Hand-over after the visit to a maker of small conveyors, dosing screws and packaging machines.

They need a right-angle worm gear speed reducer, 20:1 exactly because their controls count motor turns. We expect to sell 30,000 a year.

**Drive**
- Motor: 90 W, 1,400 rpm, IEC 60072 frame 56 B14. Shaft 9 x 20 mm with a 3 mm key, spigot 50 mm, four M5 screws on a 65 mm circle at 45 degrees.
- Driven shaft: 11 mm with a 4 mm key (DIN 6885). It passes right through, from either side, and is held over 50 mm.
- Output: 8 Nm all day, 10 Nm at starts and jams, in both directions.
- Radial load: 700 N at the end of the output bore.

**Fit to existing machines**
- The motor axis is 25 mm above the output axis and square to it.
- Base 35 mm below the output axis, top 48 mm above it, end opposite the motor 35 mm from it.
- Base and top each take four M5 screws, 45 mm apart along the motor axis and 34 mm across.
- The end takes four M5 screws, 34 mm apart, at 35.5 mm above and 22.2 mm below the output axis.
- Both sides need a 45 mm spigot, with faces 45 mm apart, and three M6 through holes on a 55 mm circle: two 10 degrees above level, one straight down.
- Room without the motor: 90 mm along the motor axis, 90 mm wide, 110 mm high.
- No more than 0.8 kg, ready to run.

**Surroundings**
Indoors, dusty, -5 to 40 °C. It may be mounted in any position, and nobody will check or change oil.

**Our side**
We are a normal gearbox maker: machining, gear cutting, grinding, presswork and assembly in house, with foundries, forges, moulders, heat treaters, platers and standard-part dealers to call on.

---

**1. What 90 W does inside the box**

The motor gives 90 W / 146.6 rad/s = 0.61 Nm. At about 75% efficiency the output is 0.61 x 20 x 0.75 = 9.2 Nm. I size for 12 Nm, above the 10 Nm peak, and for 800 N on the output.

With a wheel of 20 mm pitch radius, 12 Nm means:
- worm thrust: 12 / 0.020 = 600 N, either way;
- separating force: 600 x tan 20° = 218 N;
- side thrust on the wheel: 0.8 Nm / 5.5 mm = 145 N, either way.

**2. Getting a wheel into a closed box**

A side cover is the usual answer. Here it would have to carry the 45 mm spigot, find room for its own screws beside the three M6 holes, seal a joint, and put one output bearing in a second part.

I make the housing one piece and pass the wheel through the front seal bore. Inside a 45 mm spigot, a standard 42 mm bore leaves a 1.5 mm wall. The wheel is therefore 41.6 mm outside.

The rear bearing is 37 mm outside, so it passes through the same bore. Both output bearing seats can be bored from the front.

**3. 20:1 within 25 mm**

One start and 20 teeth of module 2 also give 20:1. On the same 11 mm worm pitch diameter, that wheel's throat is 2 x (25 - 3.5) = 43 mm, too large for the bore, and the worm's root falls to 6.2 mm.

Two starts and 40 teeth of module 1 give a 41 mm throat and an 8.6 mm worm root. The lead angle is atan(6.28 / 34.6) = 10.3°.

The teeth wrap the worm and touch it along lines. A plain helical wheel would be easier to cut, but it touches at points.

**4. Getting the worm past the wheel**

The 10 mm bearing journal ahead of the thread cannot be screwed through the wheel, whose throat comes within 4.5 mm of the worm axis. So the bare worm enters from the motor end 2.5 mm high, passes over the wheel and is lowered into mesh. Its 13.5 mm tail collar clears the wheel by about 0.15 mm. The bearings go on afterwards.

**5. Taking the motor shaft in**

A coupling needs a 20 mm stub beyond the seal plus the 20 mm motor shaft. That makes the box about 115 mm long, against 90 allowed. Instead the worm's end is a keyed 9 mm socket.

I give it a 17 mm journal, which leaves at least 2.4 mm of steel round the keyway at the seal. The bearing there is 17 x 26 x 5, and the one at the other end is 10 x 26 x 8, so both seats are 26 mm.

**6. Holding 600 N both ways**

The 10 mm bearing takes all worm thrust. Towards the closed end, the load runs from the worm's shoulder through the bearing to a bore circlip. Towards the motor, it runs from a shaft circlip through the bearing to a housing shoulder. The shaft groove bears 600 N / 6.2 mm² = 97 MPa.

The motor-end bearing floats in its bore, so heat builds no preload.

The mesh bends the worm by 4.7 Nm at mid-span: 2.6 from separation plus 1.7 from the thrust couple, with 1.8 at right angles. On the 8.6 mm root that is 75 MPa.

**7. Bronze where it slides, iron where it carries**

The worm slides at about 0.8 m/s, so it is nitrided 31CrMoV9 against CuSn12 bronze. Nitriding needs no quench, which keeps a slender worm straight enough to leave its flanks unground.

A wheel and shaft in one piece of bronze would waste bronze. The hollow shaft is ductile iron with a separate rim. Casting the rim on would scale the finished shaft, so it is keyed and lightly pressed on.

The fit only centres the rim; 65 K of warming loosens it by 0.011 mm. The key carries 12 Nm / 13 mm = 920 N on 8 x 1.36 mm, or 85 MPa.

The shaft's seat stops 0.3 mm short of the rim's front face. The front bearing therefore clamps the rim against the shaft's collar.

**8. A box that bolts on by five faces**

Base, top and closed end carry 5 mm pads with open 6 mm slots. The two sides carry the spigots and through holes. The motor flange is 80 mm across. Grooves between the pads leave cooling fins under 2 mm thick at their tips.

Iron would weigh 2.6 times as much for the same walls, so the housing is aluminium A380.

**9. Oil for life in any position**

The case holds 0.02 litre of synthetic oil and has no plug or breather. Three lip seals and a pressed-in cap close it. The seal tracks are 0.06 mm smaller than the bearing journals, so the bearings pass over them freely.

**Making**

- **Housing:** pressure die-cast in a die of two halves and four slides, with 1 to 1.5° draft on most outer walls and 0.5 mm stock on the spigots, lugs and motor face. Seats and those faces are then machined, and the case is painted.
- **Worm:** turned and thread-chased from tempered bar, socket slotted, nitrided, journals ground, flanks polished.
- **Hollow shaft:** turned from continuous-cast bar, key seat milled, keyway broached, journals, seal tracks and rim seat ground.
- **Rim:** turned from spun-cast tube and broached. Its teeth are ball-milled one space at a time, which needs no special hob before the tooth form is proven.
- **Label:** die-cut polyester.
- **Bought:** four bearings, three seals, cap, key, three circlips, four shims, oil.

**Assembly**

1. Lay the rear shim in the housing.
2. Press key, rim, front bearing and rear bearing onto the hollow shaft.
3. Slide this wheel in from the front; fit shim and circlip.
4. Pass the worm in high and lower it into mesh.
5. Back the worm at its far end while pressing on each bearing, the fixed one first.
6. Fit the closed end's shims and circlips. Check contact and backlash.
7. Press in the seals, the two output ones over guide sleeves.
8. Test for leaks, fill with oil through the cap bore, then fit cap and label.

**Check against the brief**

| Target | Verdict |
|---|---|
| 20:1 exactly | Met: 40 teeth / 2 starts |
| 8 Nm all day | To be tested; 9.2 Nm expected from the motor. Bearing life and flank wear are open, as below |
| 10 Nm peaks, both ways | To be tested; key, worm and circlip groove are sized at 12 Nm. The root strength of the bronze teeth is still to be worked out |
| 700 N radial | To be tested with the torque on; 800 N alone puts 8.8 Nm, or 17 MPa, on the shaft beside the front bearing, and 800 x 37 / 23.5 = 1,260 N on that bearing, whose life I have yet to calculate |
| Axis positions, motor, driven shaft and mounting patterns | Met in size; room for some screws is tight, as below |
| 90 x 90 x 110 mm | Met: 80 x 80 x 100 |
| 0.8 kg | Met: 0.70 kg |
| -5 to 40 °C, dust | To be tested; about 22 W must leave through the case. NBR seals stand about 100 °C, so warming by over 60 K calls for FKM |
| Any position, no oil service | To be tested for leaks and for oil at the upper bearings; the warm case may reach 0.3 to 0.4 bar. If it leaks, it needs pressure-rated seals |
| 30,000 a year | Missed with milled teeth: about 25 minutes a rim is 12,500 hours a year. A radial hob should follow the running test; the rim needs no change |

**Weak spots still open**

- Flank pressure is estimated at 400 MPa at 12 Nm, against about 425 allowed for hardened, ground worms. On unground flanks that margin isn't shown. Wear needs a running test; if it is too fast, the flanks must be ground.
- The fixed worm bearing's life is estimated at 4,900 hours at 9 Nm and 2,550 at 12 Nm. The first is 204 days round the clock. The buyer must state the hours wanted; more needs a larger bearing and seat.
- At 10.3° lead the gear does not reliably lock. A hanging load needs a brake motor; I must ask whether any machine has one.
- Room is tight behind the flange, so the four motor screws must be wound in together. The upper end slots take only small washers. The buyer has yet to agree to either.

design.py (build123d, millimetres) builds the pieces and their assembly, and ends with product, the parts list, where each made piece names the folder of its shop programs. Its other words: bodies: what moves as one, the first standing still; joins: how the copies of a body hold; joints: a tree, each at 0 in the pose drawn; couples: gears, screws, belts and cables; order: each copy with the way it comes from, and how far; show: about six seconds of the product at work; stands: false if it is held, hung or bolted down; mounted: what a wall, door or bench holds; yearly: how many are made in a year; spec: the ratings, loads, sizes and flows of such a product; fills: oil, gas, sand, potting or vacuum in a vessel, not drawn.

FILE: design.py
"""Worm gear reducer, size 025, 20:1, for an IEC 56 B14 motor.

The housing is one casting with no side cover: the wheel goes in through the large seal bore,
and the bare worm is then passed over it and lowered into mesh.
"""
from math import acos, asin, atan2, cos, degrees, hypot, pi, radians, sin, sqrt, tan

from build123d import *


# Housing: z is the output axis, front positive; y is up; the worm runs along x
CENTRES = 25
LENGTH, WIDTH, BASE, TOP = 70, 42, 35, 48
HEIGHT, MIDDLE, END = BASE + TOP, (TOP - BASE) / 2, LENGTH / 2
DRAFT, EDGE, BLEND, ROUND = 1.5, 0.5, 0.8, 1.2
STOCK = 0.5  # on the casting's machined faces
PLATE, RELIEF, CORNER = 5, 1, 3  # the mounting pads stand RELIEF proud of the frame
PAD_X, PAD_LOW, PAD_HIGH = 15.5, -15, 29  # where the pads begin
SLOT, SLOT_X, SLOT_Z, SLOT_LOW, SLOT_HIGH = 6, 45, 34, -22.2, 35.5
NUT_ROOM = (9.5, 10)  # across and long, for an M5 nut beside the barrel
WEB_Z, FLARE = 8, 4  # the side webs flare out to the frame
BOSS_D, BOSS_Z = 49.5, 21.8
SPIGOT_D, SPIGOT_Z, FACE_Z = 45, 25, 22.5  # 45 h8, for an output flange or torque arm
LUG_CIRCLE, LUG_HOLE, LUG_ANGLES = 55, 6.5, (10, 170, 270)
LUG_R, LUG_ROOT, LUG_HIGH, LUG_FLANK, LUG_ROUND = 32.6, 14, 13, 79, 3
TUNNEL_D, BARREL_D, BARREL_X, RING_D = 25.5, 32, 16, 33
SWELL_X, SWELL_D = 25.5, 34.5  # the motor-side barrel swells into the frame
RIB, RIB_Z, TOP_RIB = 2, 19.5, (29, -12.5, 12.5)  # height, from x, to x
SIDE_RIBS = [(23, 14.5, 31), (17, 21.5, 31), (-13, 19, 31)]
BAND, BAND_DEPTH, VEE_DEPTH, VEE_ANGLE = 22, 1.5, 4.5, 25  # finned band between the pads, with sloping sides
FIN, FIN_PITCH, FIN_END, FIN_DEPTH, FIN_CORNER, FIN_ARC = 1.7, 6, 25, 11, 10, (178.5, 335)
END_POCKET, WELL_D, WELL_DEPTH = (27, 31.5), 9.5, 4
PANEL_Z, PANEL_X, PANEL_DEPTH, STRIP_DEPTH = (13, 18), 14.3, 2.2, 1.3  # sunk panels on top and cap end
SHOULDER_Y, SHOULDER_Z = 43, 8.5  # the upper pads lean in to the cap's ring
CORE_X, CORE_Y, CORE_Z = (25.2, 29.2), (-10.5, -3.5), 1.5  # cores out the motor-side corner
STAY, STAY_Z, STAY_TOP, GUSSET_Y = 3, 10, 46, (-6, -13)  # ribs from the body to the flange

# Motor face: IEC 60072, frame 56 B14
FLANGE_X, FLANGE_D, FLANGE_T, DISH_D, DISH_X = 45, 80, 5.2, 55, 37.2
RECESS_D, RECESS_DEPTH, MOTOR_CIRCLE, MOTOR_SLOT, SLOT_MOUTH = 50, 3, 65, 5.5, 1.2

# Bought parts: bore, outside, width
FIXED_BEARING, FREE_BEARING = (10, 26, 8), (17, 26, 5)  # ISO 15: 6000 and 6803
FRONT_BEARING, REAR_BEARING = (20, 42, 8), (20, 37, 9)  # ISO 15: 16004 and 6904
RACE_T, BALL_R, BALL_PLAY = 0.16, 0.14, 0.03  # ring and ball as parts of outside less bore; play in mm
FRONT_SEAL, REAR_SEAL = (20, 42, 7), (20, 32, 7)  # DIN 3760
INPUT_SEAL = (17, 28, 7)  # DIN 3760
SEAL_BAND, SEAL_BAND_DEPTH, SEAL_TURN = (15, 18.5), 0.2, 5
NOTCH_PAIRS, NOTCH_PITCH, NOTCH, NOTCH_DEPTH = 5, 2.8, (3.2, 1.1), 0.9
CAP_D, CAP_W, LABEL_D, LABEL_T = 28, 4, 23, 0.1
# Circlips: groove, thickness, lug, back, plier hole, gap
LARGE_CLIP, SMALL_CLIP = (44.5, 1.75, 5.9, 4.1, 2.5, 7.1), (27.2, 1.2, 4.7, 2.8, 2, 5.3)  # DIN 472
SHAFT_CLIP = (9.6, 1, 3.3, 1.8, 1.5, 2.4)  # DIN 471
SHIM, REAR_SHIM = 0.3, (27, 37)  # DIN 988, picked to centre the wheel's throat under the worm
LARGE_SHIM, SMALL_SHIM, SHAFT_SHIM = (30, 42), (19, 26), (10, 16)  # DIN 988, picked to set the end play
CLIP_PLAY, SEAT_PLAY = 0.1, 0.3

# Fits, drawn at the middle of their tolerance
TIGHT, SLIDE, REGISTER = 0.01, 0.01, 0.02  # journals k6; bearing seats H7 and socket H8; recess H8 and spigots h8
UNDER = 0.05  # seal tracks and the rim's pilot are h11, so that what is pressed on passes them freely

# Seats
HUB_Z, CHAMBER_Z = 7.5, -6.5  # the output bearings' inner faces; the wheel chamber's floor
FIXED_X, FREE_X = -19, 23  # the worm bearings' inner faces
FREE_FLOOR, WORM_LIFT = 19, 2.5  # the free bearing floats in a bore deep enough for the lifted worm's collar
HOLLOW_D, HOLLOW_X, TUNNEL_BORE = 46, 40, 20  # as cast
LEAD_IN, LEAD_IN_ANGLE = 0.7, 30
FRONT_BACK, FIXED_BACK, REAR_BACK = HUB_Z + FRONT_BEARING[2], FIXED_X - FIXED_BEARING[2], -HUB_Z - REAR_BEARING[2]
FRONT_CLIP_Z, FIXED_CLIP_X = FRONT_BACK + SHIM - CLIP_PLAY, FIXED_BACK - SHIM + CLIP_PLAY  # the grooves' inner walls
FRONT_SEAT_D, REAR_SEAT_D, WORM_SEAT_D = (b[1] + SLIDE for b in (FRONT_BEARING, REAR_BEARING, FIXED_BEARING))
CAP_FLOOR, INPUT_FLOOR = CAP_W + SEAT_PLAY - END, HOLLOW_X - INPUT_SEAL[2] - SEAT_PLAY
REAR_SEAT_Z, SEAL_Z = REAR_BACK - SHIM, SPIGOT_Z - SEAT_PLAY
LEDGE_D, LEDGE_Z = 30, REAR_SEAL[2] - SEAL_Z  # the rear seal is pressed against this ledge

# Gears: a right-hand worm with straight flanks (ZA); module and pressure angle are in its axial section
MODULE, STARTS, TEETH, PRESSURE_ANGLE, WORM_PITCH_D, BACKLASH = 1, 2, 40, 20, 11, 0.12
RATIO, PITCH, FLANK = TEETH / STARTS, pi * MODULE, radians(PRESSURE_ANGLE)
LEAD, WHEEL_R = STARTS * PITCH, TEETH * MODULE / 2
WORM_D, WORM_ROOT_D, THROAT_R = WORM_PITCH_D + 2 * MODULE, WORM_PITCH_D - 2.4 * MODULE, WORM_PITCH_D / 2 - MODULE
CREST, ROOT_FLAT = (PITCH / 2 - abs(d - WORM_PITCH_D) * tan(FLANK) for d in (WORM_D, WORM_ROOT_D))
ROOT_ROUND = (CREST + BACKLASH) / 2 / cos(FLANK)  # the wheel's roots are fully rounded
SPACE_R = WORM_D / 2 + ROOT_ROUND * (1 - sin(FLANK))  # and wrap the worm at this radius
RIM_D, RIM_W, RIM_BEVEL = 41.6, 10, 1  # passes the 42 bore

# Worm shaft: z is the housing's x
WORM_TAIL, WORM_NOSE, THREAD_L, NECK_D, NECK_Z = -30, 41.5, 18, 8, (-15, 16)
TAIL_COLLAR_D, NOSE_COLLAR_D, NOSE_D, UNDERCUT = 13.5, 19.5, 14.9, (1.5, 0.2)
INPUT_TRACK_D, INPUT_TRACK_X = INPUT_SEAL[0] - UNDER, 28.5
SOCKET_D, SOCKET_KEY, SOCKET_OVER = 9, 3, 10.4  # 9 H8 with a DIN 6885 keyway, for a motor shaft 9 x 20
SOCKET_Z, SOCKET_DRILL, CHIP_ROOM_D, CHIP_ROOM_W, CENTRE_HOLE = 26.5, 8.5, 12.4, 3, 2.5

# Hollow shaft
SHAFT_L, SHAFT_BORE, SHAFT_KEY, SHAFT_OVER, LAND = 50, 11, 4, 12.8, 16  # 11 H8 with a DIN 6885 keyway
SHAFT_RELIEF_D, BORE_CHAMFER, HUB_D, KEY_ANGLE = 15.4, 0.8, 25, 165
TRACK_D, TRACK_Z = FRONT_SEAL[0] - UNDER, 17
# The rim is keyed and lightly pressed on instead of cast on, which would scale the finished shaft
HUB_TIGHT, COLLAR_D, COLLAR_Z, RIM_BOSS_D, RIM_BOSS_Z = 0.02, 28, -7, 32, HUB_Z
HUB_END = RIM_BOSS_Z - SEAT_PLAY  # the seat ends short of the rim, so that the front bearing lands on the rim
KEY, KEY_L, KEY_SEAT, KEY_WAY, KEY_WAY_R = 4, 12, 2.5, 1.8, 0.4  # DIN 6885 A, of the driven shaft's section
PILOT_Z = (KEY_L - KEY) / 2 - EDGE  # the keyway has found the key's flanks before the fit grips
KEY_SEAT_W = KEY - 0.02  # P9

WORM_AXIS = Axis((0, CENTRES, 0), (1, 0, 0))
WORM_PLANE = Plane((0, CENTRES, 0), x_dir=(0, 1, 0), z_dir=(1, 0, 0))
TOP_FACE = Plane((0, TOP - RELIEF, 0), x_dir=(-1, 0, 0), z_dir=(0, 1, 0))
BASE_FACE = Plane.XZ.offset(BASE - RELIEF)
CAP_FACE = Plane((RELIEF - END, 0, 0), x_dir=(0, -1, 0), z_dir=(-1, 0, 0))
KEY_PLANE = Plane((KEY_SEAT - HUB_D / 2, 0, 0), x_dir=(0, 0, 1), z_dir=(-1, 0, 0))
MOUTH = LEAD_IN * tan(radians(LEAD_IN_ANGLE))


def turned(*points):
    """A solid of revolution about z, from its half section as (radius, z)."""
    with BuildPart() as part:
        with BuildSketch(Plane.XZ):
            Polygon(*points, align=None)
        revolve(axis=Axis.Z)
    return part.part


def ring(r0, r1, z, width):
    return turned((r0, z), (r1, z), (r1, z + width), (r0, z + width))


def drill_point(d):
    return d / 2 / tan(radians(59))


def walls(part):
    return ShapeList(f for f in part.faces() if abs(f.normal_at().Z) < 0.001)


def roots(part):
    """Where the last feature meets the rest, clear of the parting plane."""
    return [e for e in part.edges(Select.NEW) if e.center().Z > EDGE]


def open_slot(width):
    """A bolt slot about the origin that opens, with draft, toward +x."""
    r, a = width / 2, radians(DRAFT)
    x, y, reach = -r * sin(a), r * cos(a), 2 * width
    with BuildSketch() as slot:
        with BuildLine():
            ThreePointArc((x, y), (-r, 0), (x, -y))
            Polyline((x, -y), (x + reach, -y - reach * tan(a)), (x + reach, y + reach * tan(a)), (x, y))
        make_face()
    return slot.sketch


def pocket(face, along, across, depth, slope=2 * DRAFT):
    """A drafted and blended pocket in a face; slope is the draft of its outer side."""
    with BuildPart() as tool:
        with BuildSketch(), Locations((sum(along) / 2, sum(across) / 2)):
            Rectangle(abs(along[1] - along[0]), across[1] - across[0])
        extrude(amount=-depth)
        draft(walls(tool).sort_by(Axis.Y)[-1], Plane.YX, slope)
        draft(walls(tool), Plane.YX, 2 * DRAFT)
        fillet(tool.edges() - tool.edges().group_by(Axis.Z)[-1], EDGE if slope > 2 * DRAFT else BLEND)
    return face * tool.part


def side_pocket():
    """The hollow between the frame and the side web."""
    with BuildPart() as tool:
        with BuildSketch(Plane.XY.offset(WEB_Z)), Locations((0, MIDDLE)):
            Rectangle(LENGTH - 2 * PLATE, HEIGHT - 2 * PLATE)
        extrude(amount=WIDTH / 2)
        draft(walls(tool), Plane.YX.offset(-WIDTH / 2), DRAFT)
        chamfer(tool.edges().group_by(Axis.Z)[0], FLARE)
        fillet(tool.edges() - tool.edges().group_by(Axis.Z)[-1], ROUND)
    return tool.part


def nut_room():
    with BuildPart() as tool:
        with BuildSketch(Plane.YZ.offset(-END)), Locations((SLOT_HIGH, SLOT_Z / 2)):
            add(open_slot(NUT_ROOM[0]), rotation=90)
        extrude(amount=PLATE + NUT_ROOM[1])
        chamfer(tool.faces().sort_by(Axis.X)[-1].edges(), ROUND)
        add(side_pocket(), mode=Mode.INTERSECT)
    return tool.part


def lug():
    with BuildPart() as part:
        with BuildSketch():
            with Locations((0, LUG_R)):
                Trapezoid(LUG_ROOT, LUG_HIGH, LUG_FLANK, align=(Align.CENTER, Align.MAX))
            fillet(vertices().group_by(Axis.Y)[-1], LUG_ROUND)
        extrude(amount=FACE_Z + STOCK)
        draft(walls(part), Plane.XY, 1)
        fillet(part.edges().group_by(Axis.Z)[-1], 2 * BLEND)
    return part.part


def output_boss():
    """Bearing boss with its three bolt lugs."""
    with BuildPart() as boss:
        with BuildSketch():
            Circle(BOSS_D / 2)
        extrude(amount=BOSS_Z, taper=1)
        fillet(boss.edges().sort_by(Axis.Z)[-1], ROUND)
        with Locations(*[Rot(0, 0, a - 90) for a in LUG_ANGLES]):
            add(lug())
        fillet(roots(boss), EDGE)
    return boss.part


def rib(y, x0, x1):
    with BuildPart() as part:
        with BuildSketch(Plane.XY.offset(WEB_Z - 1)), Locations(((x0 + x1) / 2, y)):
            Rectangle(x1 - x0, RIB)
        extrude(amount=RIB_Z - WEB_Z + 1)
        draft(walls(part), Plane.XY.offset(WEB_Z), DRAFT)
        fillet(part.edges() - part.edges().group_by(Axis.Z)[0], EDGE)
    return part.part


def frame():
    """The front half of the frame, with its pads, bolt slots and cooling fins."""
    rim = WIDTH / 2 - RELIEF
    groove, vee = (FIN / 2, FIN_PITCH - FIN / 2), (FIN_PITCH + FIN / 2, BAND / 2 - 0.3)
    with BuildPart() as part:
        with BuildSketch(Plane.XY.offset(BAND / 2)):  # pads
            with Locations((0, MIDDLE)):
                Rectangle(LENGTH, HEIGHT)
            chamfer(vertices(), CORNER)
            Rectangle(2 * PAD_X, 2 * HEIGHT, mode=Mode.SUBTRACT)
            with Locations((0, (PAD_LOW + PAD_HIGH) / 2)):
                Rectangle(2 * LENGTH, PAD_HIGH - PAD_LOW, mode=Mode.SUBTRACT)
            fillet(vertices(), BLEND)
        extrude(amount=(WIDTH - BAND) / 2)
        with BuildSketch(), Locations((0, MIDDLE)):
            Rectangle(LENGTH - 2 * RELIEF, HEIGHT - 2 * RELIEF)
            chamfer(vertices(), CORNER / 2)
        extrude(amount=rim)
        draft([f for f in part.faces().filter_by(Axis.X) if f.center().X > END - PLATE], Plane.XY.offset(BAND / 2), 1)
        add(side_pocket(), mode=Mode.SUBTRACT)
        with BuildSketch(Plane.XZ.offset(-TOP), Plane.XZ.offset(BASE)):  # bolt slots
            with Locations((-SLOT_X / 2, SLOT_Z / 2), (SLOT_X / 2, SLOT_Z / 2)):
                add(open_slot(SLOT), rotation=90)
        with BuildSketch(Plane.YZ.offset(-END)):
            with Locations((SLOT_LOW, SLOT_Z / 2), (SLOT_HIGH, SLOT_Z / 2)):
                add(open_slot(SLOT), rotation=90)
        extrude(amount=PLATE + 1, both=True, mode=Mode.SUBTRACT)
        fillet(part.edges().group_by(Axis.Z)[-1], EDGE)
        fillet([e for e in part.edges() if abs(e.center().Z - rim) < 0.1 and e.length > PLATE], EDGE)

        add(pocket(TOP_FACE, (-FIN_END, FIN_END), groove, FIN_DEPTH), mode=Mode.SUBTRACT)  # top fins
        add(pocket(TOP_FACE, (-FIN_END, FIN_END), vee, VEE_DEPTH, VEE_ANGLE), mode=Mode.SUBTRACT)
        for side in (-1, 1):
            add(pocket(TOP_FACE, [side * x for x in END_POCKET], (-FIN, vee[1]), VEE_DEPTH, VEE_ANGLE), mode=Mode.SUBTRACT)
        add(pocket(TOP_FACE, (-PANEL_X, PANEL_X), PANEL_Z, PANEL_DEPTH), mode=Mode.SUBTRACT)
        with Locations(TOP_FACE * Pos(0, FIN_PITCH, -WELL_DEPTH / 2)):  # a round well parts the outer fin
            Cone(WELL_D / 2 - EDGE, WELL_D / 2, WELL_DEPTH, mode=Mode.SUBTRACT)

        with BuildSketch(Plane.XZ.rotated((0, 0, FIN_ARC[0]))), Locations((BOSS_D / 2 - 1, FIN_PITCH / 2)):  # lower fins
            Trapezoid(FIN_PITCH - FIN + 0.6, CENTRES, 90 - DRAFT, rotation=90, align=(Align.CENTER, Align.MAX))
        revolve(axis=Axis.Z, revolution_arc=FIN_ARC[1] - FIN_ARC[0], mode=Mode.SUBTRACT)
        add(pocket(BASE_FACE, (-END - 1, END + 1), vee, VEE_DEPTH, VEE_ANGLE), mode=Mode.SUBTRACT)
        add(pocket(CAP_FACE, (-1, BASE + 1), vee, VEE_DEPTH, VEE_ANGLE), mode=Mode.SUBTRACT)
        with BuildSketch(), Locations((RELIEF - END, RELIEF - BASE), (END - RELIEF, RELIEF - BASE)):
            RegularPolygon(FIN_CORNER, 4)
        extrude(amount=WEB_Z, mode=Mode.SUBTRACT)
        add(pocket(CAP_FACE, (-CENTRES, BASE + 1), (-FIN, vee[1]), BAND_DEPTH, VEE_ANGLE), mode=Mode.SUBTRACT)
        add(pocket(CAP_FACE, (-CENTRES, -PAD_LOW - EDGE), PANEL_Z, STRIP_DEPTH), mode=Mode.SUBTRACT)
    return part.part


def housing_half():
    """The frame with the worm tunnel, the output boss and the side ribs."""
    with BuildPart() as half:
        add(frame())
        with BuildSketch(Plane.XZ.offset(-CENTRES)):  # worm tunnel, with a barrel round each bearing
            Rectangle(2 * BARREL_X, TUNNEL_D / 2, align=(Align.CENTER, Align.MAX))
            Polygon((BARREL_X - 1.5, 0), (BARREL_X, -BARREL_D / 2), (END - 3, -BARREL_D / 2), (END - 3, 0), align=None)
            mirror(about=Plane.YZ)
            fillet([v for v in vertices() if abs(v.X) <= BARREL_X + 1], ROUND)
        revolve(axis=WORM_AXIS)
        fillet(roots(half), BLEND)
        add(nut_room(), mode=Mode.SUBTRACT)
        with BuildSketch(Plane.YZ.offset(-END)):  # ring round the cap
            with Locations((CENTRES, 0)):
                Circle(RING_D / 2)
            Polygon((SHOULDER_Y, BAND / 2), (SLOT_HIGH, BAND / 2), (CENTRES + CAP_D / 2, SHOULDER_Z), align=None)
        extrude(amount=PLATE - RELIEF)
        split(bisect_by=Plane.XY)
        add(output_boss())
        for sizes in [TOP_RIB, *SIDE_RIBS, *[(y, -x1, -x0) for y, x0, x1 in SIDE_RIBS]]:
            add(rib(*sizes))
            fillet(roots(half), EDGE)
        with Locations(WORM_PLANE):
            add(turned((BARREL_D / 2 - EDGE, SWELL_X), (SWELL_D / 2, END - PLATE), (BARREL_D / 2 - EDGE, END - PLATE)))
        split(bisect_by=Plane.XY)
        add(pocket(Plane.XY.offset(WEB_Z + FLARE), CORE_X, CORE_Y, WEB_Z + FLARE - CORE_Z), mode=Mode.SUBTRACT)
        with BuildSketch(Plane.XY.offset(BOSS_Z)):
            Circle(SPIGOT_D / 2 + STOCK)
        extrude(amount=SPIGOT_Z + STOCK - BOSS_Z, taper=2 * DRAFT)
    return half.part


def motor_flange():
    """Dished flange on a short neck; its back is coned for draft."""
    back, face, lean = FLANGE_X - FLANGE_T, FLANGE_X + STOCK, 0.5
    floor, recess = face - RECESS_DEPTH, RECESS_D / 2 - STOCK
    with BuildPart() as flange:
        with BuildSketch(Plane.XZ):
            Polygon((0, END - 2), (BARREL_D / 2, END - 2), (BARREL_D / 2, DISH_X - lean), (DISH_D / 2 - lean, DISH_X),
                    (DISH_D / 2, back - lean), (FLANGE_D / 2, back), (FLANGE_D / 2, face), (recess, face),
                    (recess - 0.2, floor), (HOLLOW_D / 2, floor), (HOLLOW_D / 2 - 1, HOLLOW_X), (0, HOLLOW_X), align=None)
            fillet([v for v in vertices() if v.X > RECESS_D / 2], ROUND)
        revolve(axis=Axis.Z)
    return WORM_PLANE * flange.part


def motor_slots():
    """Four open slots for the motor's M5 screws, eased at the rim."""
    with BuildPart() as slot:
        with BuildSketch(Plane.XY.offset(FLANGE_X - FLANGE_T - 1)):
            add(open_slot(MOTOR_SLOT))
            with Locations(((FLANGE_D - MOTOR_CIRCLE) / 2 + SLOT_MOUTH, 0)):
                RegularPolygon(MOTOR_SLOT / 2 + 2 * SLOT_MOUTH, 4)
            fillet([v for v in vertices() if 0 < v.X < (FLANGE_D - MOTOR_CIRCLE) / 2], ROUND)
        extrude(amount=FLANGE_T + 2)
        draft(walls(slot), Plane.YX.offset(FLANGE_T - FLANGE_X), DRAFT)
    return [WORM_PLANE * place * slot.part for place in PolarLocations(MOTOR_CIRCLE / 2, 4, 45)]


def housing_blank():
    """The outside as cast, with stock on the spigots, lugs and motor face."""
    with BuildPart() as body:
        add(housing_half())
        with Locations((END + 1, STAY_TOP, STAY_Z)):  # stay above the neck
            Box(PLATE + 1, STAY_TOP - CENTRES, STAY, align=(Align.CENTER, Align.MAX, Align.CENTER))
        with BuildSketch():  # gusset under the neck
            Polygon((END - 2, CENTRES), (END - 2, GUSSET_Y[0]), (HOLLOW_X, GUSSET_Y[1]), (DISH_X + 2, CENTRES), align=None)
        extrude(amount=CORE_Z)
        mirror(about=Plane.XY)
        add(motor_flange())
    return body.part


def tunnel_core():
    r = TUNNEL_BORE / 2
    wide = r + END * tan(radians(DRAFT))
    return WORM_PLANE * turned((0, -END), (wide, -END), (r, 0), (wide, END), (0, END))


def seat_wall(r, face, floor):
    """A bore's wall as (radius, z), from its lead-in down to its floor."""
    return [(r + MOUTH, face), (r, face + (LEAD_IN if floor > face else -LEAD_IN)), (r, floor)]


def make_housing():
    front, rear, seal, ledge = FRONT_SEAT_D / 2, REAR_SEAT_D / 2, REAR_SEAL[1] / 2, LEDGE_D / 2
    cap, seat, inlet = CAP_D / 2, WORM_SEAT_D / 2, INPUT_SEAL[1] / 2
    spigot, recess = (SPIGOT_D - REGISTER) / 2, (RECESS_D + REGISTER) / 2
    with BuildPart() as housing:
        add(housing_blank())
        with Locations(Plane.XY, Plane.YX):  # side faces and spigots
            add(turned((0, SPIGOT_Z), (spigot, SPIGOT_Z), (spigot, FACE_Z), (END, FACE_Z),
                       (END, SPIGOT_Z + 1), (0, SPIGOT_Z + 1)), mode=Mode.SUBTRACT)
        add([tunnel_core(), *motor_slots()], mode=Mode.SUBTRACT)
        add(turned((0, SPIGOT_Z), *seat_wall(front, SPIGOT_Z, CHAMBER_Z), *seat_wall(rear, CHAMBER_Z, REAR_SEAT_Z),
                   (ledge, REAR_SEAT_Z), (ledge, LEDGE_Z), *seat_wall(seal, -SPIGOT_Z, LEDGE_Z)[::-1],
                   (0, -SPIGOT_Z)), mode=Mode.SUBTRACT)  # output seats
        with Locations(WORM_PLANE):  # motor face and worm seats
            add(turned((0, FLANGE_X - RECESS_DEPTH), (recess, FLANGE_X - RECESS_DEPTH), (recess, FLANGE_X),
                       (FLANGE_D, FLANGE_X), (FLANGE_D, FLANGE_X + 1), (0, FLANGE_X + 1)), mode=Mode.SUBTRACT)
            for r, face, step, floor in ((cap, -END, CAP_FLOOR, FIXED_X), (inlet, HOLLOW_X, INPUT_FLOOR, FREE_FLOOR)):
                add(turned((0, face), *seat_wall(r, face, step), *seat_wall(seat, step, floor), (0, floor)), mode=Mode.SUBTRACT)
        for plane, clip, way in ((Plane.XY.offset(FRONT_CLIP_Z), LARGE_CLIP, 1), (WORM_PLANE.offset(FIXED_CLIP_X), SMALL_CLIP, -1)):
            with BuildSketch(plane):  # DIN 472 grooves
                Circle(clip[0] / 2)
            extrude(amount=way * (clip[1] + CLIP_PLAY), mode=Mode.SUBTRACT)
        with Locations(*[Rot(0, 0, a) * Pos(LUG_CIRCLE / 2, 0) for a in LUG_ANGLES]):
            Hole(LUG_HOLE / 2)
    return housing.part


def worm_outline(stock=0):
    """The worm's turned outside from tail to nose; stock lies on the two ground journals."""
    tail, nose = ((b[0] + TIGHT) / 2 for b in (FIXED_BEARING, FREE_BEARING))
    neck, tip, small, large = NECK_D / 2, WORM_D / 2, TAIL_COLLAR_D / 2, NOSE_COLLAR_D / 2
    land = WORM_NOSE - (nose + stock - NOSE_D / 2) / tan(radians(LEAD_IN_ANGLE))
    return [(tail - MOUTH, WORM_TAIL), (tail + stock, WORM_TAIL + LEAD_IN + stock), (tail + stock, FIXED_X),
            (small, FIXED_X), (small, NECK_Z[0] - small + neck), (neck, NECK_Z[0]),
            (neck, -THREAD_L / 2), (tip, tip - neck - THREAD_L / 2), (tip, THREAD_L / 2 - tip + neck), (neck, THREAD_L / 2),
            (neck, NECK_Z[1]), (large, NECK_Z[1] + large - neck), (large, FREE_X),
            (nose + stock, FREE_X), (nose + stock, land), (NOSE_D / 2, WORM_NOSE)]


def thread_groove():
    """One turn of the worm's groove."""
    root, out = WORM_ROOT_D / 2, WORM_D / 2 + 0.2
    wide = ROOT_FLAT / 2 + (out - root) * tan(FLANK)
    with BuildPart() as groove:
        with BuildLine():
            Helix(LEAD, LEAD, WORM_PITCH_D / 2)
        with BuildSketch(Plane.XZ):
            Polygon((root, -ROOT_FLAT / 2), (out, -wide), (out, wide), (root, ROOT_FLAT / 2), align=None)
        sweep(is_frenet=True)
    return groove.part


def make_worm():
    tail, nose, bore, floor = FIXED_BEARING[0] / 2, FREE_BEARING[0] / 2, (SOCKET_D + SLIDE) / 2, SOCKET_Z - CHIP_ROOM_W
    with BuildPart() as worm:
        add(turned((0, WORM_TAIL + CENTRE_HOLE), (CENTRE_HOLE * tan(radians(30)), WORM_TAIL), *worm_outline(),
                   (bore + EDGE, WORM_NOSE), (bore, WORM_NOSE - EDGE), (bore, SOCKET_Z),
                   (CHIP_ROOM_D / 2, SOCKET_Z), (CHIP_ROOM_D / 2, floor),
                   (SOCKET_DRILL / 2, floor), (0, floor - drill_point(SOCKET_DRILL))))
        add(ring(SHAFT_CLIP[0] / 2, tail + 1, FIXED_CLIP_X, -SHAFT_CLIP[1] - CLIP_PLAY), mode=Mode.SUBTRACT)
        add(ring(tail - UNDERCUT[1], tail + 1, FIXED_X, -UNDERCUT[0]), mode=Mode.SUBTRACT)  # grinding reliefs
        add(ring(nose - UNDERCUT[1], nose + 1, FREE_X, UNDERCUT[0]), mode=Mode.SUBTRACT)
        add(ring(INPUT_TRACK_D / 2, nose + 1, INPUT_TRACK_X, WORM_NOSE), mode=Mode.SUBTRACT)  # seal track
        # The flanks are finish-chased, nitrided with no quench and polished, instead of carburised and ground
        groove = thread_groove()
        for pitch in range(-2 * STARTS, 2 * STARTS):
            add(Pos(0, 0, pitch * LEAD / STARTS) * groove, mode=Mode.SUBTRACT)
        with BuildSketch(Plane.XY.offset(SOCKET_Z)):
            Rectangle(SOCKET_OVER - bore, SOCKET_KEY, align=(Align.MIN, Align.CENTER))
        extrude(amount=WORM_NOSE - SOCKET_Z, mode=Mode.SUBTRACT)
    return worm.part


def shaft_outline(stock=0):
    """The hollow shaft's turned outside from rear to front; stock lies on the journals and the rim's seat."""
    journal, seat = (FRONT_BEARING[0] + TIGHT) / 2, (HUB_D + HUB_TIGHT) / 2
    hub, collar, end = HUB_D / 2, COLLAR_D / 2, SHAFT_L / 2
    tip = [(journal + stock, end - LEAD_IN - stock), (journal - MOUTH, end)]
    return [*[(r, -z) for r, z in tip[::-1]], (journal + stock, -HUB_Z), (hub, -HUB_Z), (hub, COLLAR_Z),
            (collar - EDGE, COLLAR_Z), (collar, COLLAR_Z + EDGE), (collar, -RIM_W / 2), (seat + stock, -RIM_W / 2),
            (seat + stock, HUB_END - LEAD_IN - stock), (seat - MOUTH, HUB_END), (journal + stock, HUB_END), *tip]


def make_hollow_shaft():
    journal, bore, end = FRONT_BEARING[0] / 2, SHAFT_BORE / 2, SHAFT_L / 2
    with BuildPart() as shaft:
        add(turned((0, -end), *shaft_outline(), (0, end)))
        for r, z, way in ((journal, HUB_END, 1), (journal, -HUB_Z, -1), (HUB_D / 2, -RIM_W / 2, 1)):  # grinding reliefs
            add(ring(r - UNDERCUT[1], r + 1, z, way * UNDERCUT[0]), mode=Mode.SUBTRACT)
        for d, z, way in ((TRACK_D, TRACK_Z, 1), (TRACK_D, -TRACK_Z, -1), (HUB_D - UNDER, PILOT_Z, 1)):  # seal tracks and pilot
            add(ring(d / 2, d / 2 + 1, z, way * end), mode=Mode.SUBTRACT)
        with BuildSketch(KEY_PLANE):  # seat for the rim's key, opposite the bore's keyway
            SlotOverall(KEY_L, KEY_SEAT_W)
        extrude(amount=KEY, mode=Mode.SUBTRACT)
        with BuildSketch(Plane.XZ):
            Polygon((0, 0), (SHAFT_RELIEF_D / 2, 0), (SHAFT_RELIEF_D / 2, end - LAND - SHAFT_RELIEF_D / 2 + bore), (bore, end - LAND),
                    (bore, end - BORE_CHAMFER), (bore + BORE_CHAMFER, end), (0, end), align=None)
            mirror(about=Plane.XZ)
        revolve(axis=Axis.Z, mode=Mode.SUBTRACT)
        with BuildSketch():
            Rectangle(SHAFT_OVER - bore, SHAFT_KEY, align=(Align.MIN, Align.CENTER))
        extrude(amount=end, both=True, mode=Mode.SUBTRACT)
    return shaft.part


def flank_point(rise, z, side, inset=0):
    """A point of the envelope that the worm's thread, with backlash and a round crest, sweeps as it rolls through the wheel.

    It lies rise above the root of the space on +y, on side 1 or -1; inset moves the surface into the space.
    """
    r = CENTRES - sqrt((SPACE_R - inset) ** 2 - z ** 2) + rise
    widths = []
    for k in range(-50, 51):
        roll = acos(1 - rise / r) * k / 50
        down = CENTRES - r * cos(roll)
        over = hypot(down, z) - SPACE_R + ROOT_ROUND
        if over > (ROOT_ROUND - inset) * sin(FLANK):
            half = sqrt(abs((ROOT_ROUND - inset) ** 2 - over ** 2))
        else:
            half = (ROOT_ROUND - inset) / cos(FLANK) - over * tan(FLANK)
        widths.append(half + side * (WHEEL_R * roll - r * sin(roll) - LEAD * atan2(z, down) / (2 * pi)))
    angle = side * max(widths) / WHEEL_R
    return Vector(r * sin(angle), r * cos(angle), z)


def tooth_space():
    """One space between the wheel's teeth, lofted across the face."""
    sections = []
    for z in range(-RIM_W // 2, RIM_W // 2 + 1):
        depth = RIM_D / 2 + 0.3 - CENTRES + sqrt(SPACE_R ** 2 - z ** 2)
        points = [flank_point(depth * (k / 9) ** 2, z, 1 if k > 0 else -1) for k in range(-9, 10)]
        flanks = Edge.make_spline(points, parameters=list(range(len(points))))
        sections.append(Wire([flanks, Edge.make_line(points[-1], points[0])]))
    return Solid.make_loft(sections)


def make_wheel_rim():
    with BuildPart() as rim:
        Cylinder(RIM_D / 2, RIM_W)
        chamfer(rim.edges().filter_by(GeomType.CIRCLE), RIM_BEVEL)
        Torus(CENTRES, THROAT_R, mode=Mode.SUBTRACT)  # throat
        add(ring(0, RIM_BOSS_D / 2, 0, RIM_BOSS_Z))  # the front bearing's inner ring bears on this boss and holds the rim to the collar
        Hole(HUB_D / 2)
        with BuildSketch():
            RectangleRounded(HUB_D / 2 + KEY_WAY, KEY, KEY_WAY_R, align=(Align.MIN, Align.CENTER))
        extrude(amount=HUB_Z, both=True, mode=Mode.SUBTRACT)
        with PolarLocations(0, TEETH, 180 / TEETH):  # the enveloping teeth are ball-milled instead of hobbed
            add(tooth_space(), mode=Mode.SUBTRACT)
    return rim.part


def make_label():
    with BuildPart() as label:
        with BuildSketch():
            Circle(LABEL_D / 2)
        extrude(amount=LABEL_T)
    return label.part


def make_key():
    with BuildPart() as key:
        with BuildSketch():
            SlotOverall(KEY_L, KEY)
        extrude(amount=KEY)
        chamfer(key.edges().filter_by(Plane.XY), 0.3)
    return key.part


def make_shim(bore, outside):
    with BuildPart() as shim:
        add(ring((bore + CLIP_PLAY) / 2, (outside - CLIP_PLAY) / 2, 0, SHIM))
    return shim.part


def make_inner_ring(bore, outside, width):
    with BuildPart() as race:
        add(ring(bore / 2, bore / 2 + RACE_T * (outside - bore), 0, width))
        chamfer(race.edges().filter_by(GeomType.CIRCLE).group_by(SortBy.RADIUS)[0], 0.3)
        with Locations((0, 0, width / 2)):  # deep groove
            Torus((bore + outside) / 4, BALL_R * (outside - bore) + BALL_PLAY, mode=Mode.SUBTRACT)
    return race.part


def make_outer_ring(bore, outside, width):
    with BuildPart() as race:
        add(ring(outside / 2 - RACE_T * (outside - bore), outside / 2, 0, width))
        chamfer(race.edges().filter_by(GeomType.CIRCLE).group_by(SortBy.RADIUS)[-1], 0.3)
        with Locations((0, 0, width / 2)):
            Torus((bore + outside) / 4, BALL_R * (outside - bore))
    return race.part


def make_seal(bore, outside, width):
    """Lip seal with garter spring and dust lip; the air side lies on z = 0."""
    r, rim = bore / 2, outside / 2
    with BuildPart() as seal:
        with BuildSketch(Plane.XZ):
            Polygon((r + 2.6, 0), (rim - 0.3, 0), (rim, 0.3), (rim, width - 0.7), (rim - 0.4, width), (rim - 1.4, width),
                    (rim - 1.4, 2.2), (r + 1.9, 2.2), (r + 1.9, width - 0.5), (r + 1.4, width - 0.5), (r, width - 2),
                    (r + 1, 2), (r, 1.1), (r, 0.7), (r + 0.6, 0.3), (r + 2.1, 1.1), align=None)
            with Locations((r + 2.2, width - 2.3)):
                Circle(0.5)
        revolve(axis=Axis.Z)
    return seal.part


def make_front_seal():
    """The large seal has a sunk band with pairs of notches down to its steel insert."""
    with BuildPart() as seal:
        add(make_seal(TRACK_D, FRONT_SEAT_D, FRONT_SEAL[2]))
        add(ring(*SEAL_BAND, 0, SEAL_BAND_DEPTH), mode=Mode.SUBTRACT)
        with BuildSketch(), PolarLocations(sum(SEAL_BAND) / 2, NOTCH_PAIRS), GridLocations(0, NOTCH_PITCH, 1, 2):
            Rectangle(*NOTCH)
        extrude(amount=NOTCH_DEPTH, mode=Mode.SUBTRACT)
    return seal.part


def make_end_cap():
    with BuildPart() as cap:
        with BuildSketch():
            Circle(CAP_D / 2)
        extrude(amount=CAP_W)
        chamfer(cap.edges().filter_by(GeomType.CIRCLE), 0.3)
        add(ring(0, CAP_D / 2 - 1.5, 1.5, CAP_W), mode=Mode.SUBTRACT)
    return cap.part


def make_bore_circlip(groove, thickness, lug_height, back, hole, gap):
    r = groove / 2
    reach, across = r - lug_height + hole, gap / 2 + hole
    turn = asin(across / reach)
    with BuildPart() as clip:
        with BuildSketch():
            Circle(r + back)
            with Locations((0, -0.2 * back)):
                Circle(r - 0.8 * back, mode=Mode.SUBTRACT)
            with Locations(Rot(0, 0, degrees(turn)) * Pos(-gap / 4, -r)):
                Rectangle(2 * hole + gap / 2, 2 * lug_height)
            mirror(about=Plane.YZ)
            Circle(r, mode=Mode.INTERSECT)
            Rectangle(gap, groove, align=(Align.CENTER, Align.MAX), mode=Mode.SUBTRACT)
            fillet(vertices(), 0.2 * back)
            with Locations((0, -reach * cos(turn))), GridLocations(2 * across, 0, 2, 1):
                Circle(hole / 2, mode=Mode.SUBTRACT)
        extrude(amount=thickness)
    return clip.part


def make_shaft_circlip(groove, thickness, lug_height, back, hole, gap):
    r, across = groove / 2, gap / 2 + hole
    with BuildPart() as clip:
        with BuildSketch():
            with Locations((0, 0.2 * back)):
                Circle(r + 0.8 * back)
            with Locations((-across, -0.6 * r), (across, -0.6 * r)):
                Rectangle(2 * hole, r + lug_height, align=(Align.CENTER, Align.MAX))
            Circle(r + lug_height, mode=Mode.INTERSECT)
            Circle(r, mode=Mode.SUBTRACT)
            Rectangle(gap, 2 * groove, align=(Align.CENTER, Align.MAX), mode=Mode.SUBTRACT)
            fillet(vertices(), 0.15 * back)
            with Locations((0, -sqrt((r + lug_height - hole) ** 2 - across ** 2))), GridLocations(2 * across, 0, 2, 1):
                Circle(hole / 2, mode=Mode.SUBTRACT)
        extrude(amount=thickness)
    return clip.part

if __name__ == "__main__":
    upright = Pos(0, 0, BASE) * Rot(90, 0, 0)
    along_worm = upright * WORM_PLANE.location
    wheel = upright * Rot(0, 0, KEY_ANGLE)
    worm = along_worm * Rot(0, 0, RATIO * (KEY_ANGLE - 90))  # in mesh
    assembly = Compound(children=[
        upright * make_housing(),  # Housing-1
        worm * make_worm(),  # Worm-1
        wheel * make_hollow_shaft(),  # Hollow shaft-1
        wheel * Rot(0, 0, 180) * make_wheel_rim(),  # Wheel rim-1
        wheel * KEY_PLANE.location * make_key(),  # Key-1
        along_worm * Pos(0, 0, FIXED_BACK) * make_inner_ring(*FIXED_BEARING),  # Fixed bearing inner ring-1
        along_worm * Pos(0, 0, FIXED_BACK) * make_outer_ring(*FIXED_BEARING),  # Fixed bearing outer ring-1
        along_worm * Pos(0, 0, FREE_X) * make_inner_ring(*FREE_BEARING),  # Free bearing inner ring-1
        along_worm * Pos(0, 0, FREE_X) * make_outer_ring(*FREE_BEARING),  # Free bearing outer ring-1
        upright * Pos(0, 0, HUB_Z) * make_inner_ring(*FRONT_BEARING),  # Front bearing inner ring-1
        upright * Pos(0, 0, HUB_Z) * make_outer_ring(*FRONT_BEARING),  # Front bearing outer ring-1
        upright * Pos(0, 0, REAR_BACK) * make_inner_ring(*REAR_BEARING),  # Rear bearing inner ring-1
        upright * Pos(0, 0, REAR_BACK) * make_outer_ring(*REAR_BEARING),  # Rear bearing outer ring-1
        along_worm * Pos(0, 0, FIXED_BACK - SHIM) * make_shim(*SMALL_SHIM),  # Small bore shim-1
        worm * Pos(0, 0, FIXED_BACK - SHIM) * make_shim(*SHAFT_SHIM),  # Shaft shim-1
        upright * Pos(0, 0, FRONT_BACK) * make_shim(*LARGE_SHIM),  # Large bore shim-1
        upright * Pos(0, 0, REAR_SEAT_Z) * make_shim(*REAR_SHIM),  # Rear shim-1
        along_worm * Pos(0, 0, FIXED_BACK - SHIM - SMALL_CLIP[1]) * make_bore_circlip(*SMALL_CLIP),  # Small bore circlip-1
        worm * Pos(0, 0, FIXED_BACK - SHIM - SHAFT_CLIP[1]) * make_shaft_circlip(*SHAFT_CLIP),  # Shaft circlip-1
        upright * Pos(0, 0, FRONT_BACK + SHIM) * make_bore_circlip(*LARGE_CLIP),  # Large bore circlip-1
        upright * Pos(0, 0, SEAL_Z) * Rot(180, 0, -SEAL_TURN) * make_front_seal(),  # Front seal-1
        upright * Pos(0, 0, -SEAL_Z) * make_seal(TRACK_D, *REAR_SEAL[1:]),  # Rear seal-1
        along_worm * Pos(0, 0, HOLLOW_X) * Rot(180, 0, 0) * make_seal(INPUT_TRACK_D, *INPUT_SEAL[1:]),  # Input seal-1
        along_worm * Pos(0, 0, CAP_FLOOR - CAP_W) * make_end_cap(),  # End cap-1
        along_worm * Pos(0, 0, CAP_FLOOR - CAP_W - LABEL_T) * make_label(),  # Label-1
    ])


def bearing(name):
    return [f"{name} bearing inner ring-1", f"{name} bearing outer ring-1"]


RUBBER = {"material": "rubber NBR", "finish": "black rubber"}
CLIP = {"material": "spring steel", "finish": "blackened spring steel", "flexible": True}
STRIP = {"material": "steel strip, cold rolled", "finish": "steel"}
RACE = {"material": "bearing steel", "finish": "ground steel"}
FRONT, REAR, CAP_END, MOTOR_END = [0, -1, 0], [0, 1, 0], [-1, 0, 0], [1, 0, 0]
KEY_SIDE = [-cos(radians(KEY_ANGLE)), 0, -sin(radians(KEY_ANGLE))]

product = {
    "name": "Worm gear speed reducer, size 025, 20:1",
    "yearly": 30000,
    "pieces": {
        "Housing": {"folder": "housing", "material": "aluminium A380", "finish": "#c9c9c7 paint"},
        "Worm": {"folder": "worm", "material": "nitriding steel 31CrMoV9", "finish": "polished steel"},
        "Hollow shaft": {"folder": "hollow_shaft", "material": "ductile iron", "finish": "#b3a28e steel"},
        "Wheel rim": {"folder": "wheel_rim", "material": "bronze CuSn12", "finish": "bronze"},
        "Label": {"folder": "label", "material": "PET", "finish": "#e9eef5 plastic"},
        "Key": {"bought": "parallel key DIN6885 A 4 x 4 x 12, steel C45", "material": "steel C45", "finish": "bright steel", "grams": 1.4},
        "Fixed bearing inner ring": {"bought": "BEARING 6000"},
        "Fixed bearing outer ring": {"bought": "BEARING 6000"},
        "Free bearing inner ring": {"bought": "BEARING 6803"},
        "Free bearing outer ring": {"bought": "BEARING 6803"},
        "Front bearing inner ring": {"bought": "ball bearing 16004, 20 x 42 x 8", "grams": 16, **RACE},
        "Front bearing outer ring": {"bought": "ball bearing 16004, 20 x 42 x 8", "grams": 34, **RACE},
        "Rear bearing inner ring": {"bought": "ball bearing 6904, 20 x 37 x 9", "grams": 13, **RACE},
        "Rear bearing outer ring": {"bought": "ball bearing 6904, 20 x 37 x 9", "grams": 24, **RACE},
        "Small bore shim": {"bought": "shim ring 19 x 26 x 0.3, steel, DIN 988", **STRIP},
        "Large bore shim": {"bought": "shim ring 30 x 42 x 0.3, steel, DIN 988", **STRIP},
        "Rear shim": {"bought": "shim ring 27 x 37 x 0.3, steel, DIN 988", **STRIP},
        "Shaft shim": {"bought": "shim ring 10 x 16 x 0.3, steel, DIN 988", **STRIP},
        "Small bore circlip": {"bought": "bore circlip DIN 472 26 x 1.2, groove 27.2 x 1.3", **CLIP},
        "Large bore circlip": {"bought": "bore circlip DIN 472 42 x 1.75, groove 44.5 x 1.85", **CLIP},
        "Shaft circlip": {"bought": "shaft circlip DIN 471 10 x 1, groove 9.6 x 1.1", **CLIP},
        "Front seal": {"bought": "rotary shaft seal 20 x 42 x 7, type AS, nbr", "grams": 14, **RUBBER},
        "Rear seal": {"bought": "rotary shaft seal 20 x 32 x 7, type AS, nbr", "grams": 7, **RUBBER},
        "Input seal": {"bought": "rotary shaft seal 17 x 28 x 7, type AS, nbr", "grams": 6, **RUBBER},
        "End cap": {"bought": "bore sealing cap 28 x 4, nbr on a steel cup", "grams": 5, **RUBBER},
    },
    "bodies": {
        "housing": ["Housing-1"],
        "worm": ["Worm-1", "Fixed bearing inner ring-1", "Free bearing inner ring-1", "Shaft shim-1", "Shaft circlip-1"],
        "wheel": ["Hollow shaft-1", "Wheel rim-1", "Key-1", "Front bearing inner ring-1", "Rear bearing inner ring-1"],
    },
    "joins": [
        *[[copy, "Hollow shaft-1", "press"] for copy in ("Key-1", "Wheel rim-1")],
        *[[bearing(name)[0], "Worm-1", "press"] for name in ("Fixed", "Free")],
        *[[bearing(name)[0], "Hollow shaft-1", "press"] for name in ("Front", "Rear")],
        # Seals and cap are drawn as fitted; free, their rims are about 0.2 larger and their lips 1 smaller
        *[[copy, "Housing-1", "press"] for copy in ("Front seal-1", "Rear seal-1", "Input seal-1", "End cap-1")],
        *[[copy, "Housing-1", "snap"] for copy in ("Small bore circlip-1", "Large bore circlip-1")],
        ["Shaft circlip-1", "Worm-1", "snap"],
        ["Label-1", "End cap-1", "glue"],
    ],
    "joints": [
        {"name": "input", "type": "hinge", "on": "housing", "moves": "worm", "at": [0, 0, BASE + CENTRES], "axis": MOTOR_END},
        {"name": "output", "type": "hinge", "on": "housing", "moves": "wheel", "at": [0, 0, BASE], "axis": FRONT},
    ],
    "couples": [{"follows": "output", "drive": "input", "ratio": 1 / RATIO, "between": ["Wheel rim-1", "Worm-1"], "starts": STARTS}],
    "order": [
        {"put": ["Housing-1"]},
        {"put": ["Rear shim-1"], "from": FRONT, "travel": 50},
        {"group": "wheel", "steps": [{"put": ["Hollow shaft-1"]}, {"put": ["Key-1"], "from": KEY_SIDE, "travel": 15},
                                     {"put": ["Wheel rim-1"], "from": FRONT, "travel": 35},
                                     {"put": bearing("Front"), "from": FRONT, "travel": 22},
                                     {"put": bearing("Rear"), "from": REAR, "travel": 22}]},
        {"put": ["@wheel"], "from": FRONT, "travel": 70},
        {"put": ["Large bore shim-1"], "from": FRONT, "travel": 28},
        {"put": ["Large bore circlip-1"], "from": FRONT, "travel": 28},
        {"put": ["Worm-1"], "path": [[0, 0, WORM_LIFT], [80, 0, 0]]},
        # The worm is centred and backed at its other end while each bearing is pressed on
        {"put": bearing("Fixed"), "from": CAP_END, "travel": 20},
        {"put": bearing("Free"), "from": MOTOR_END, "travel": 25},
        {"put": ["Small bore shim-1"], "from": CAP_END, "travel": 12},
        {"put": ["Small bore circlip-1"], "from": CAP_END, "travel": 12},
        {"put": ["Shaft shim-1"], "from": CAP_END, "travel": 12},
        {"put": ["Shaft circlip-1"], "from": CAP_END, "travel": 12},
        {"put": ["Front seal-1"], "from": FRONT, "travel": 25},  # both output seals go on over a guide sleeve
        {"put": ["Rear seal-1"], "from": REAR, "travel": 25},
        {"put": ["Input seal-1"], "from": MOTOR_END, "travel": 15},
        {"put": ["End cap-1"], "from": CAP_END, "travel": 10},  # the oil goes in through this bore first
        {"put": ["Label-1"], "from": CAP_END, "travel": 10},
    ],
    "show": [{"move": {"input": 360 * RATIO / 2}, "seconds": 6, "steady": True}],
    "fills": [{"in": "Housing-1", "of": "synthetic oil", "litres": 0.02}],
    "stands": False,
    "mounted": ["Housing-1"],  # by the user's M5 screws
    "spec": {
        "size": [END + FLANGE_X, FLANGE_D, BASE + CENTRES + FLANGE_D / 2],
        "grams": 700,
        "mates": [["Hollow shaft-1", "keyed hub 11"], ["Worm-1", "keyed hub 9"], ["Housing-1", "IEC 56 B14 input"],
                  ["Housing-1", "worm box 025"], ["Housing-1", f"PCD {LUG_CIRCLE}"]],
        # Torques in N mm, with the user's 90 W motor at 1,400 rpm
        "work": [{"drive": "input", "by": "motor", "out": "output", "travel": 360 / RATIO, "newtons": 9000, "rated": 614}],
        "loads": [{"joint": "output", "newton_metres": 12}, {"on": "Hollow shaft-1", "newtons": 800, "way": [0, 0, -1]}],
    },
}
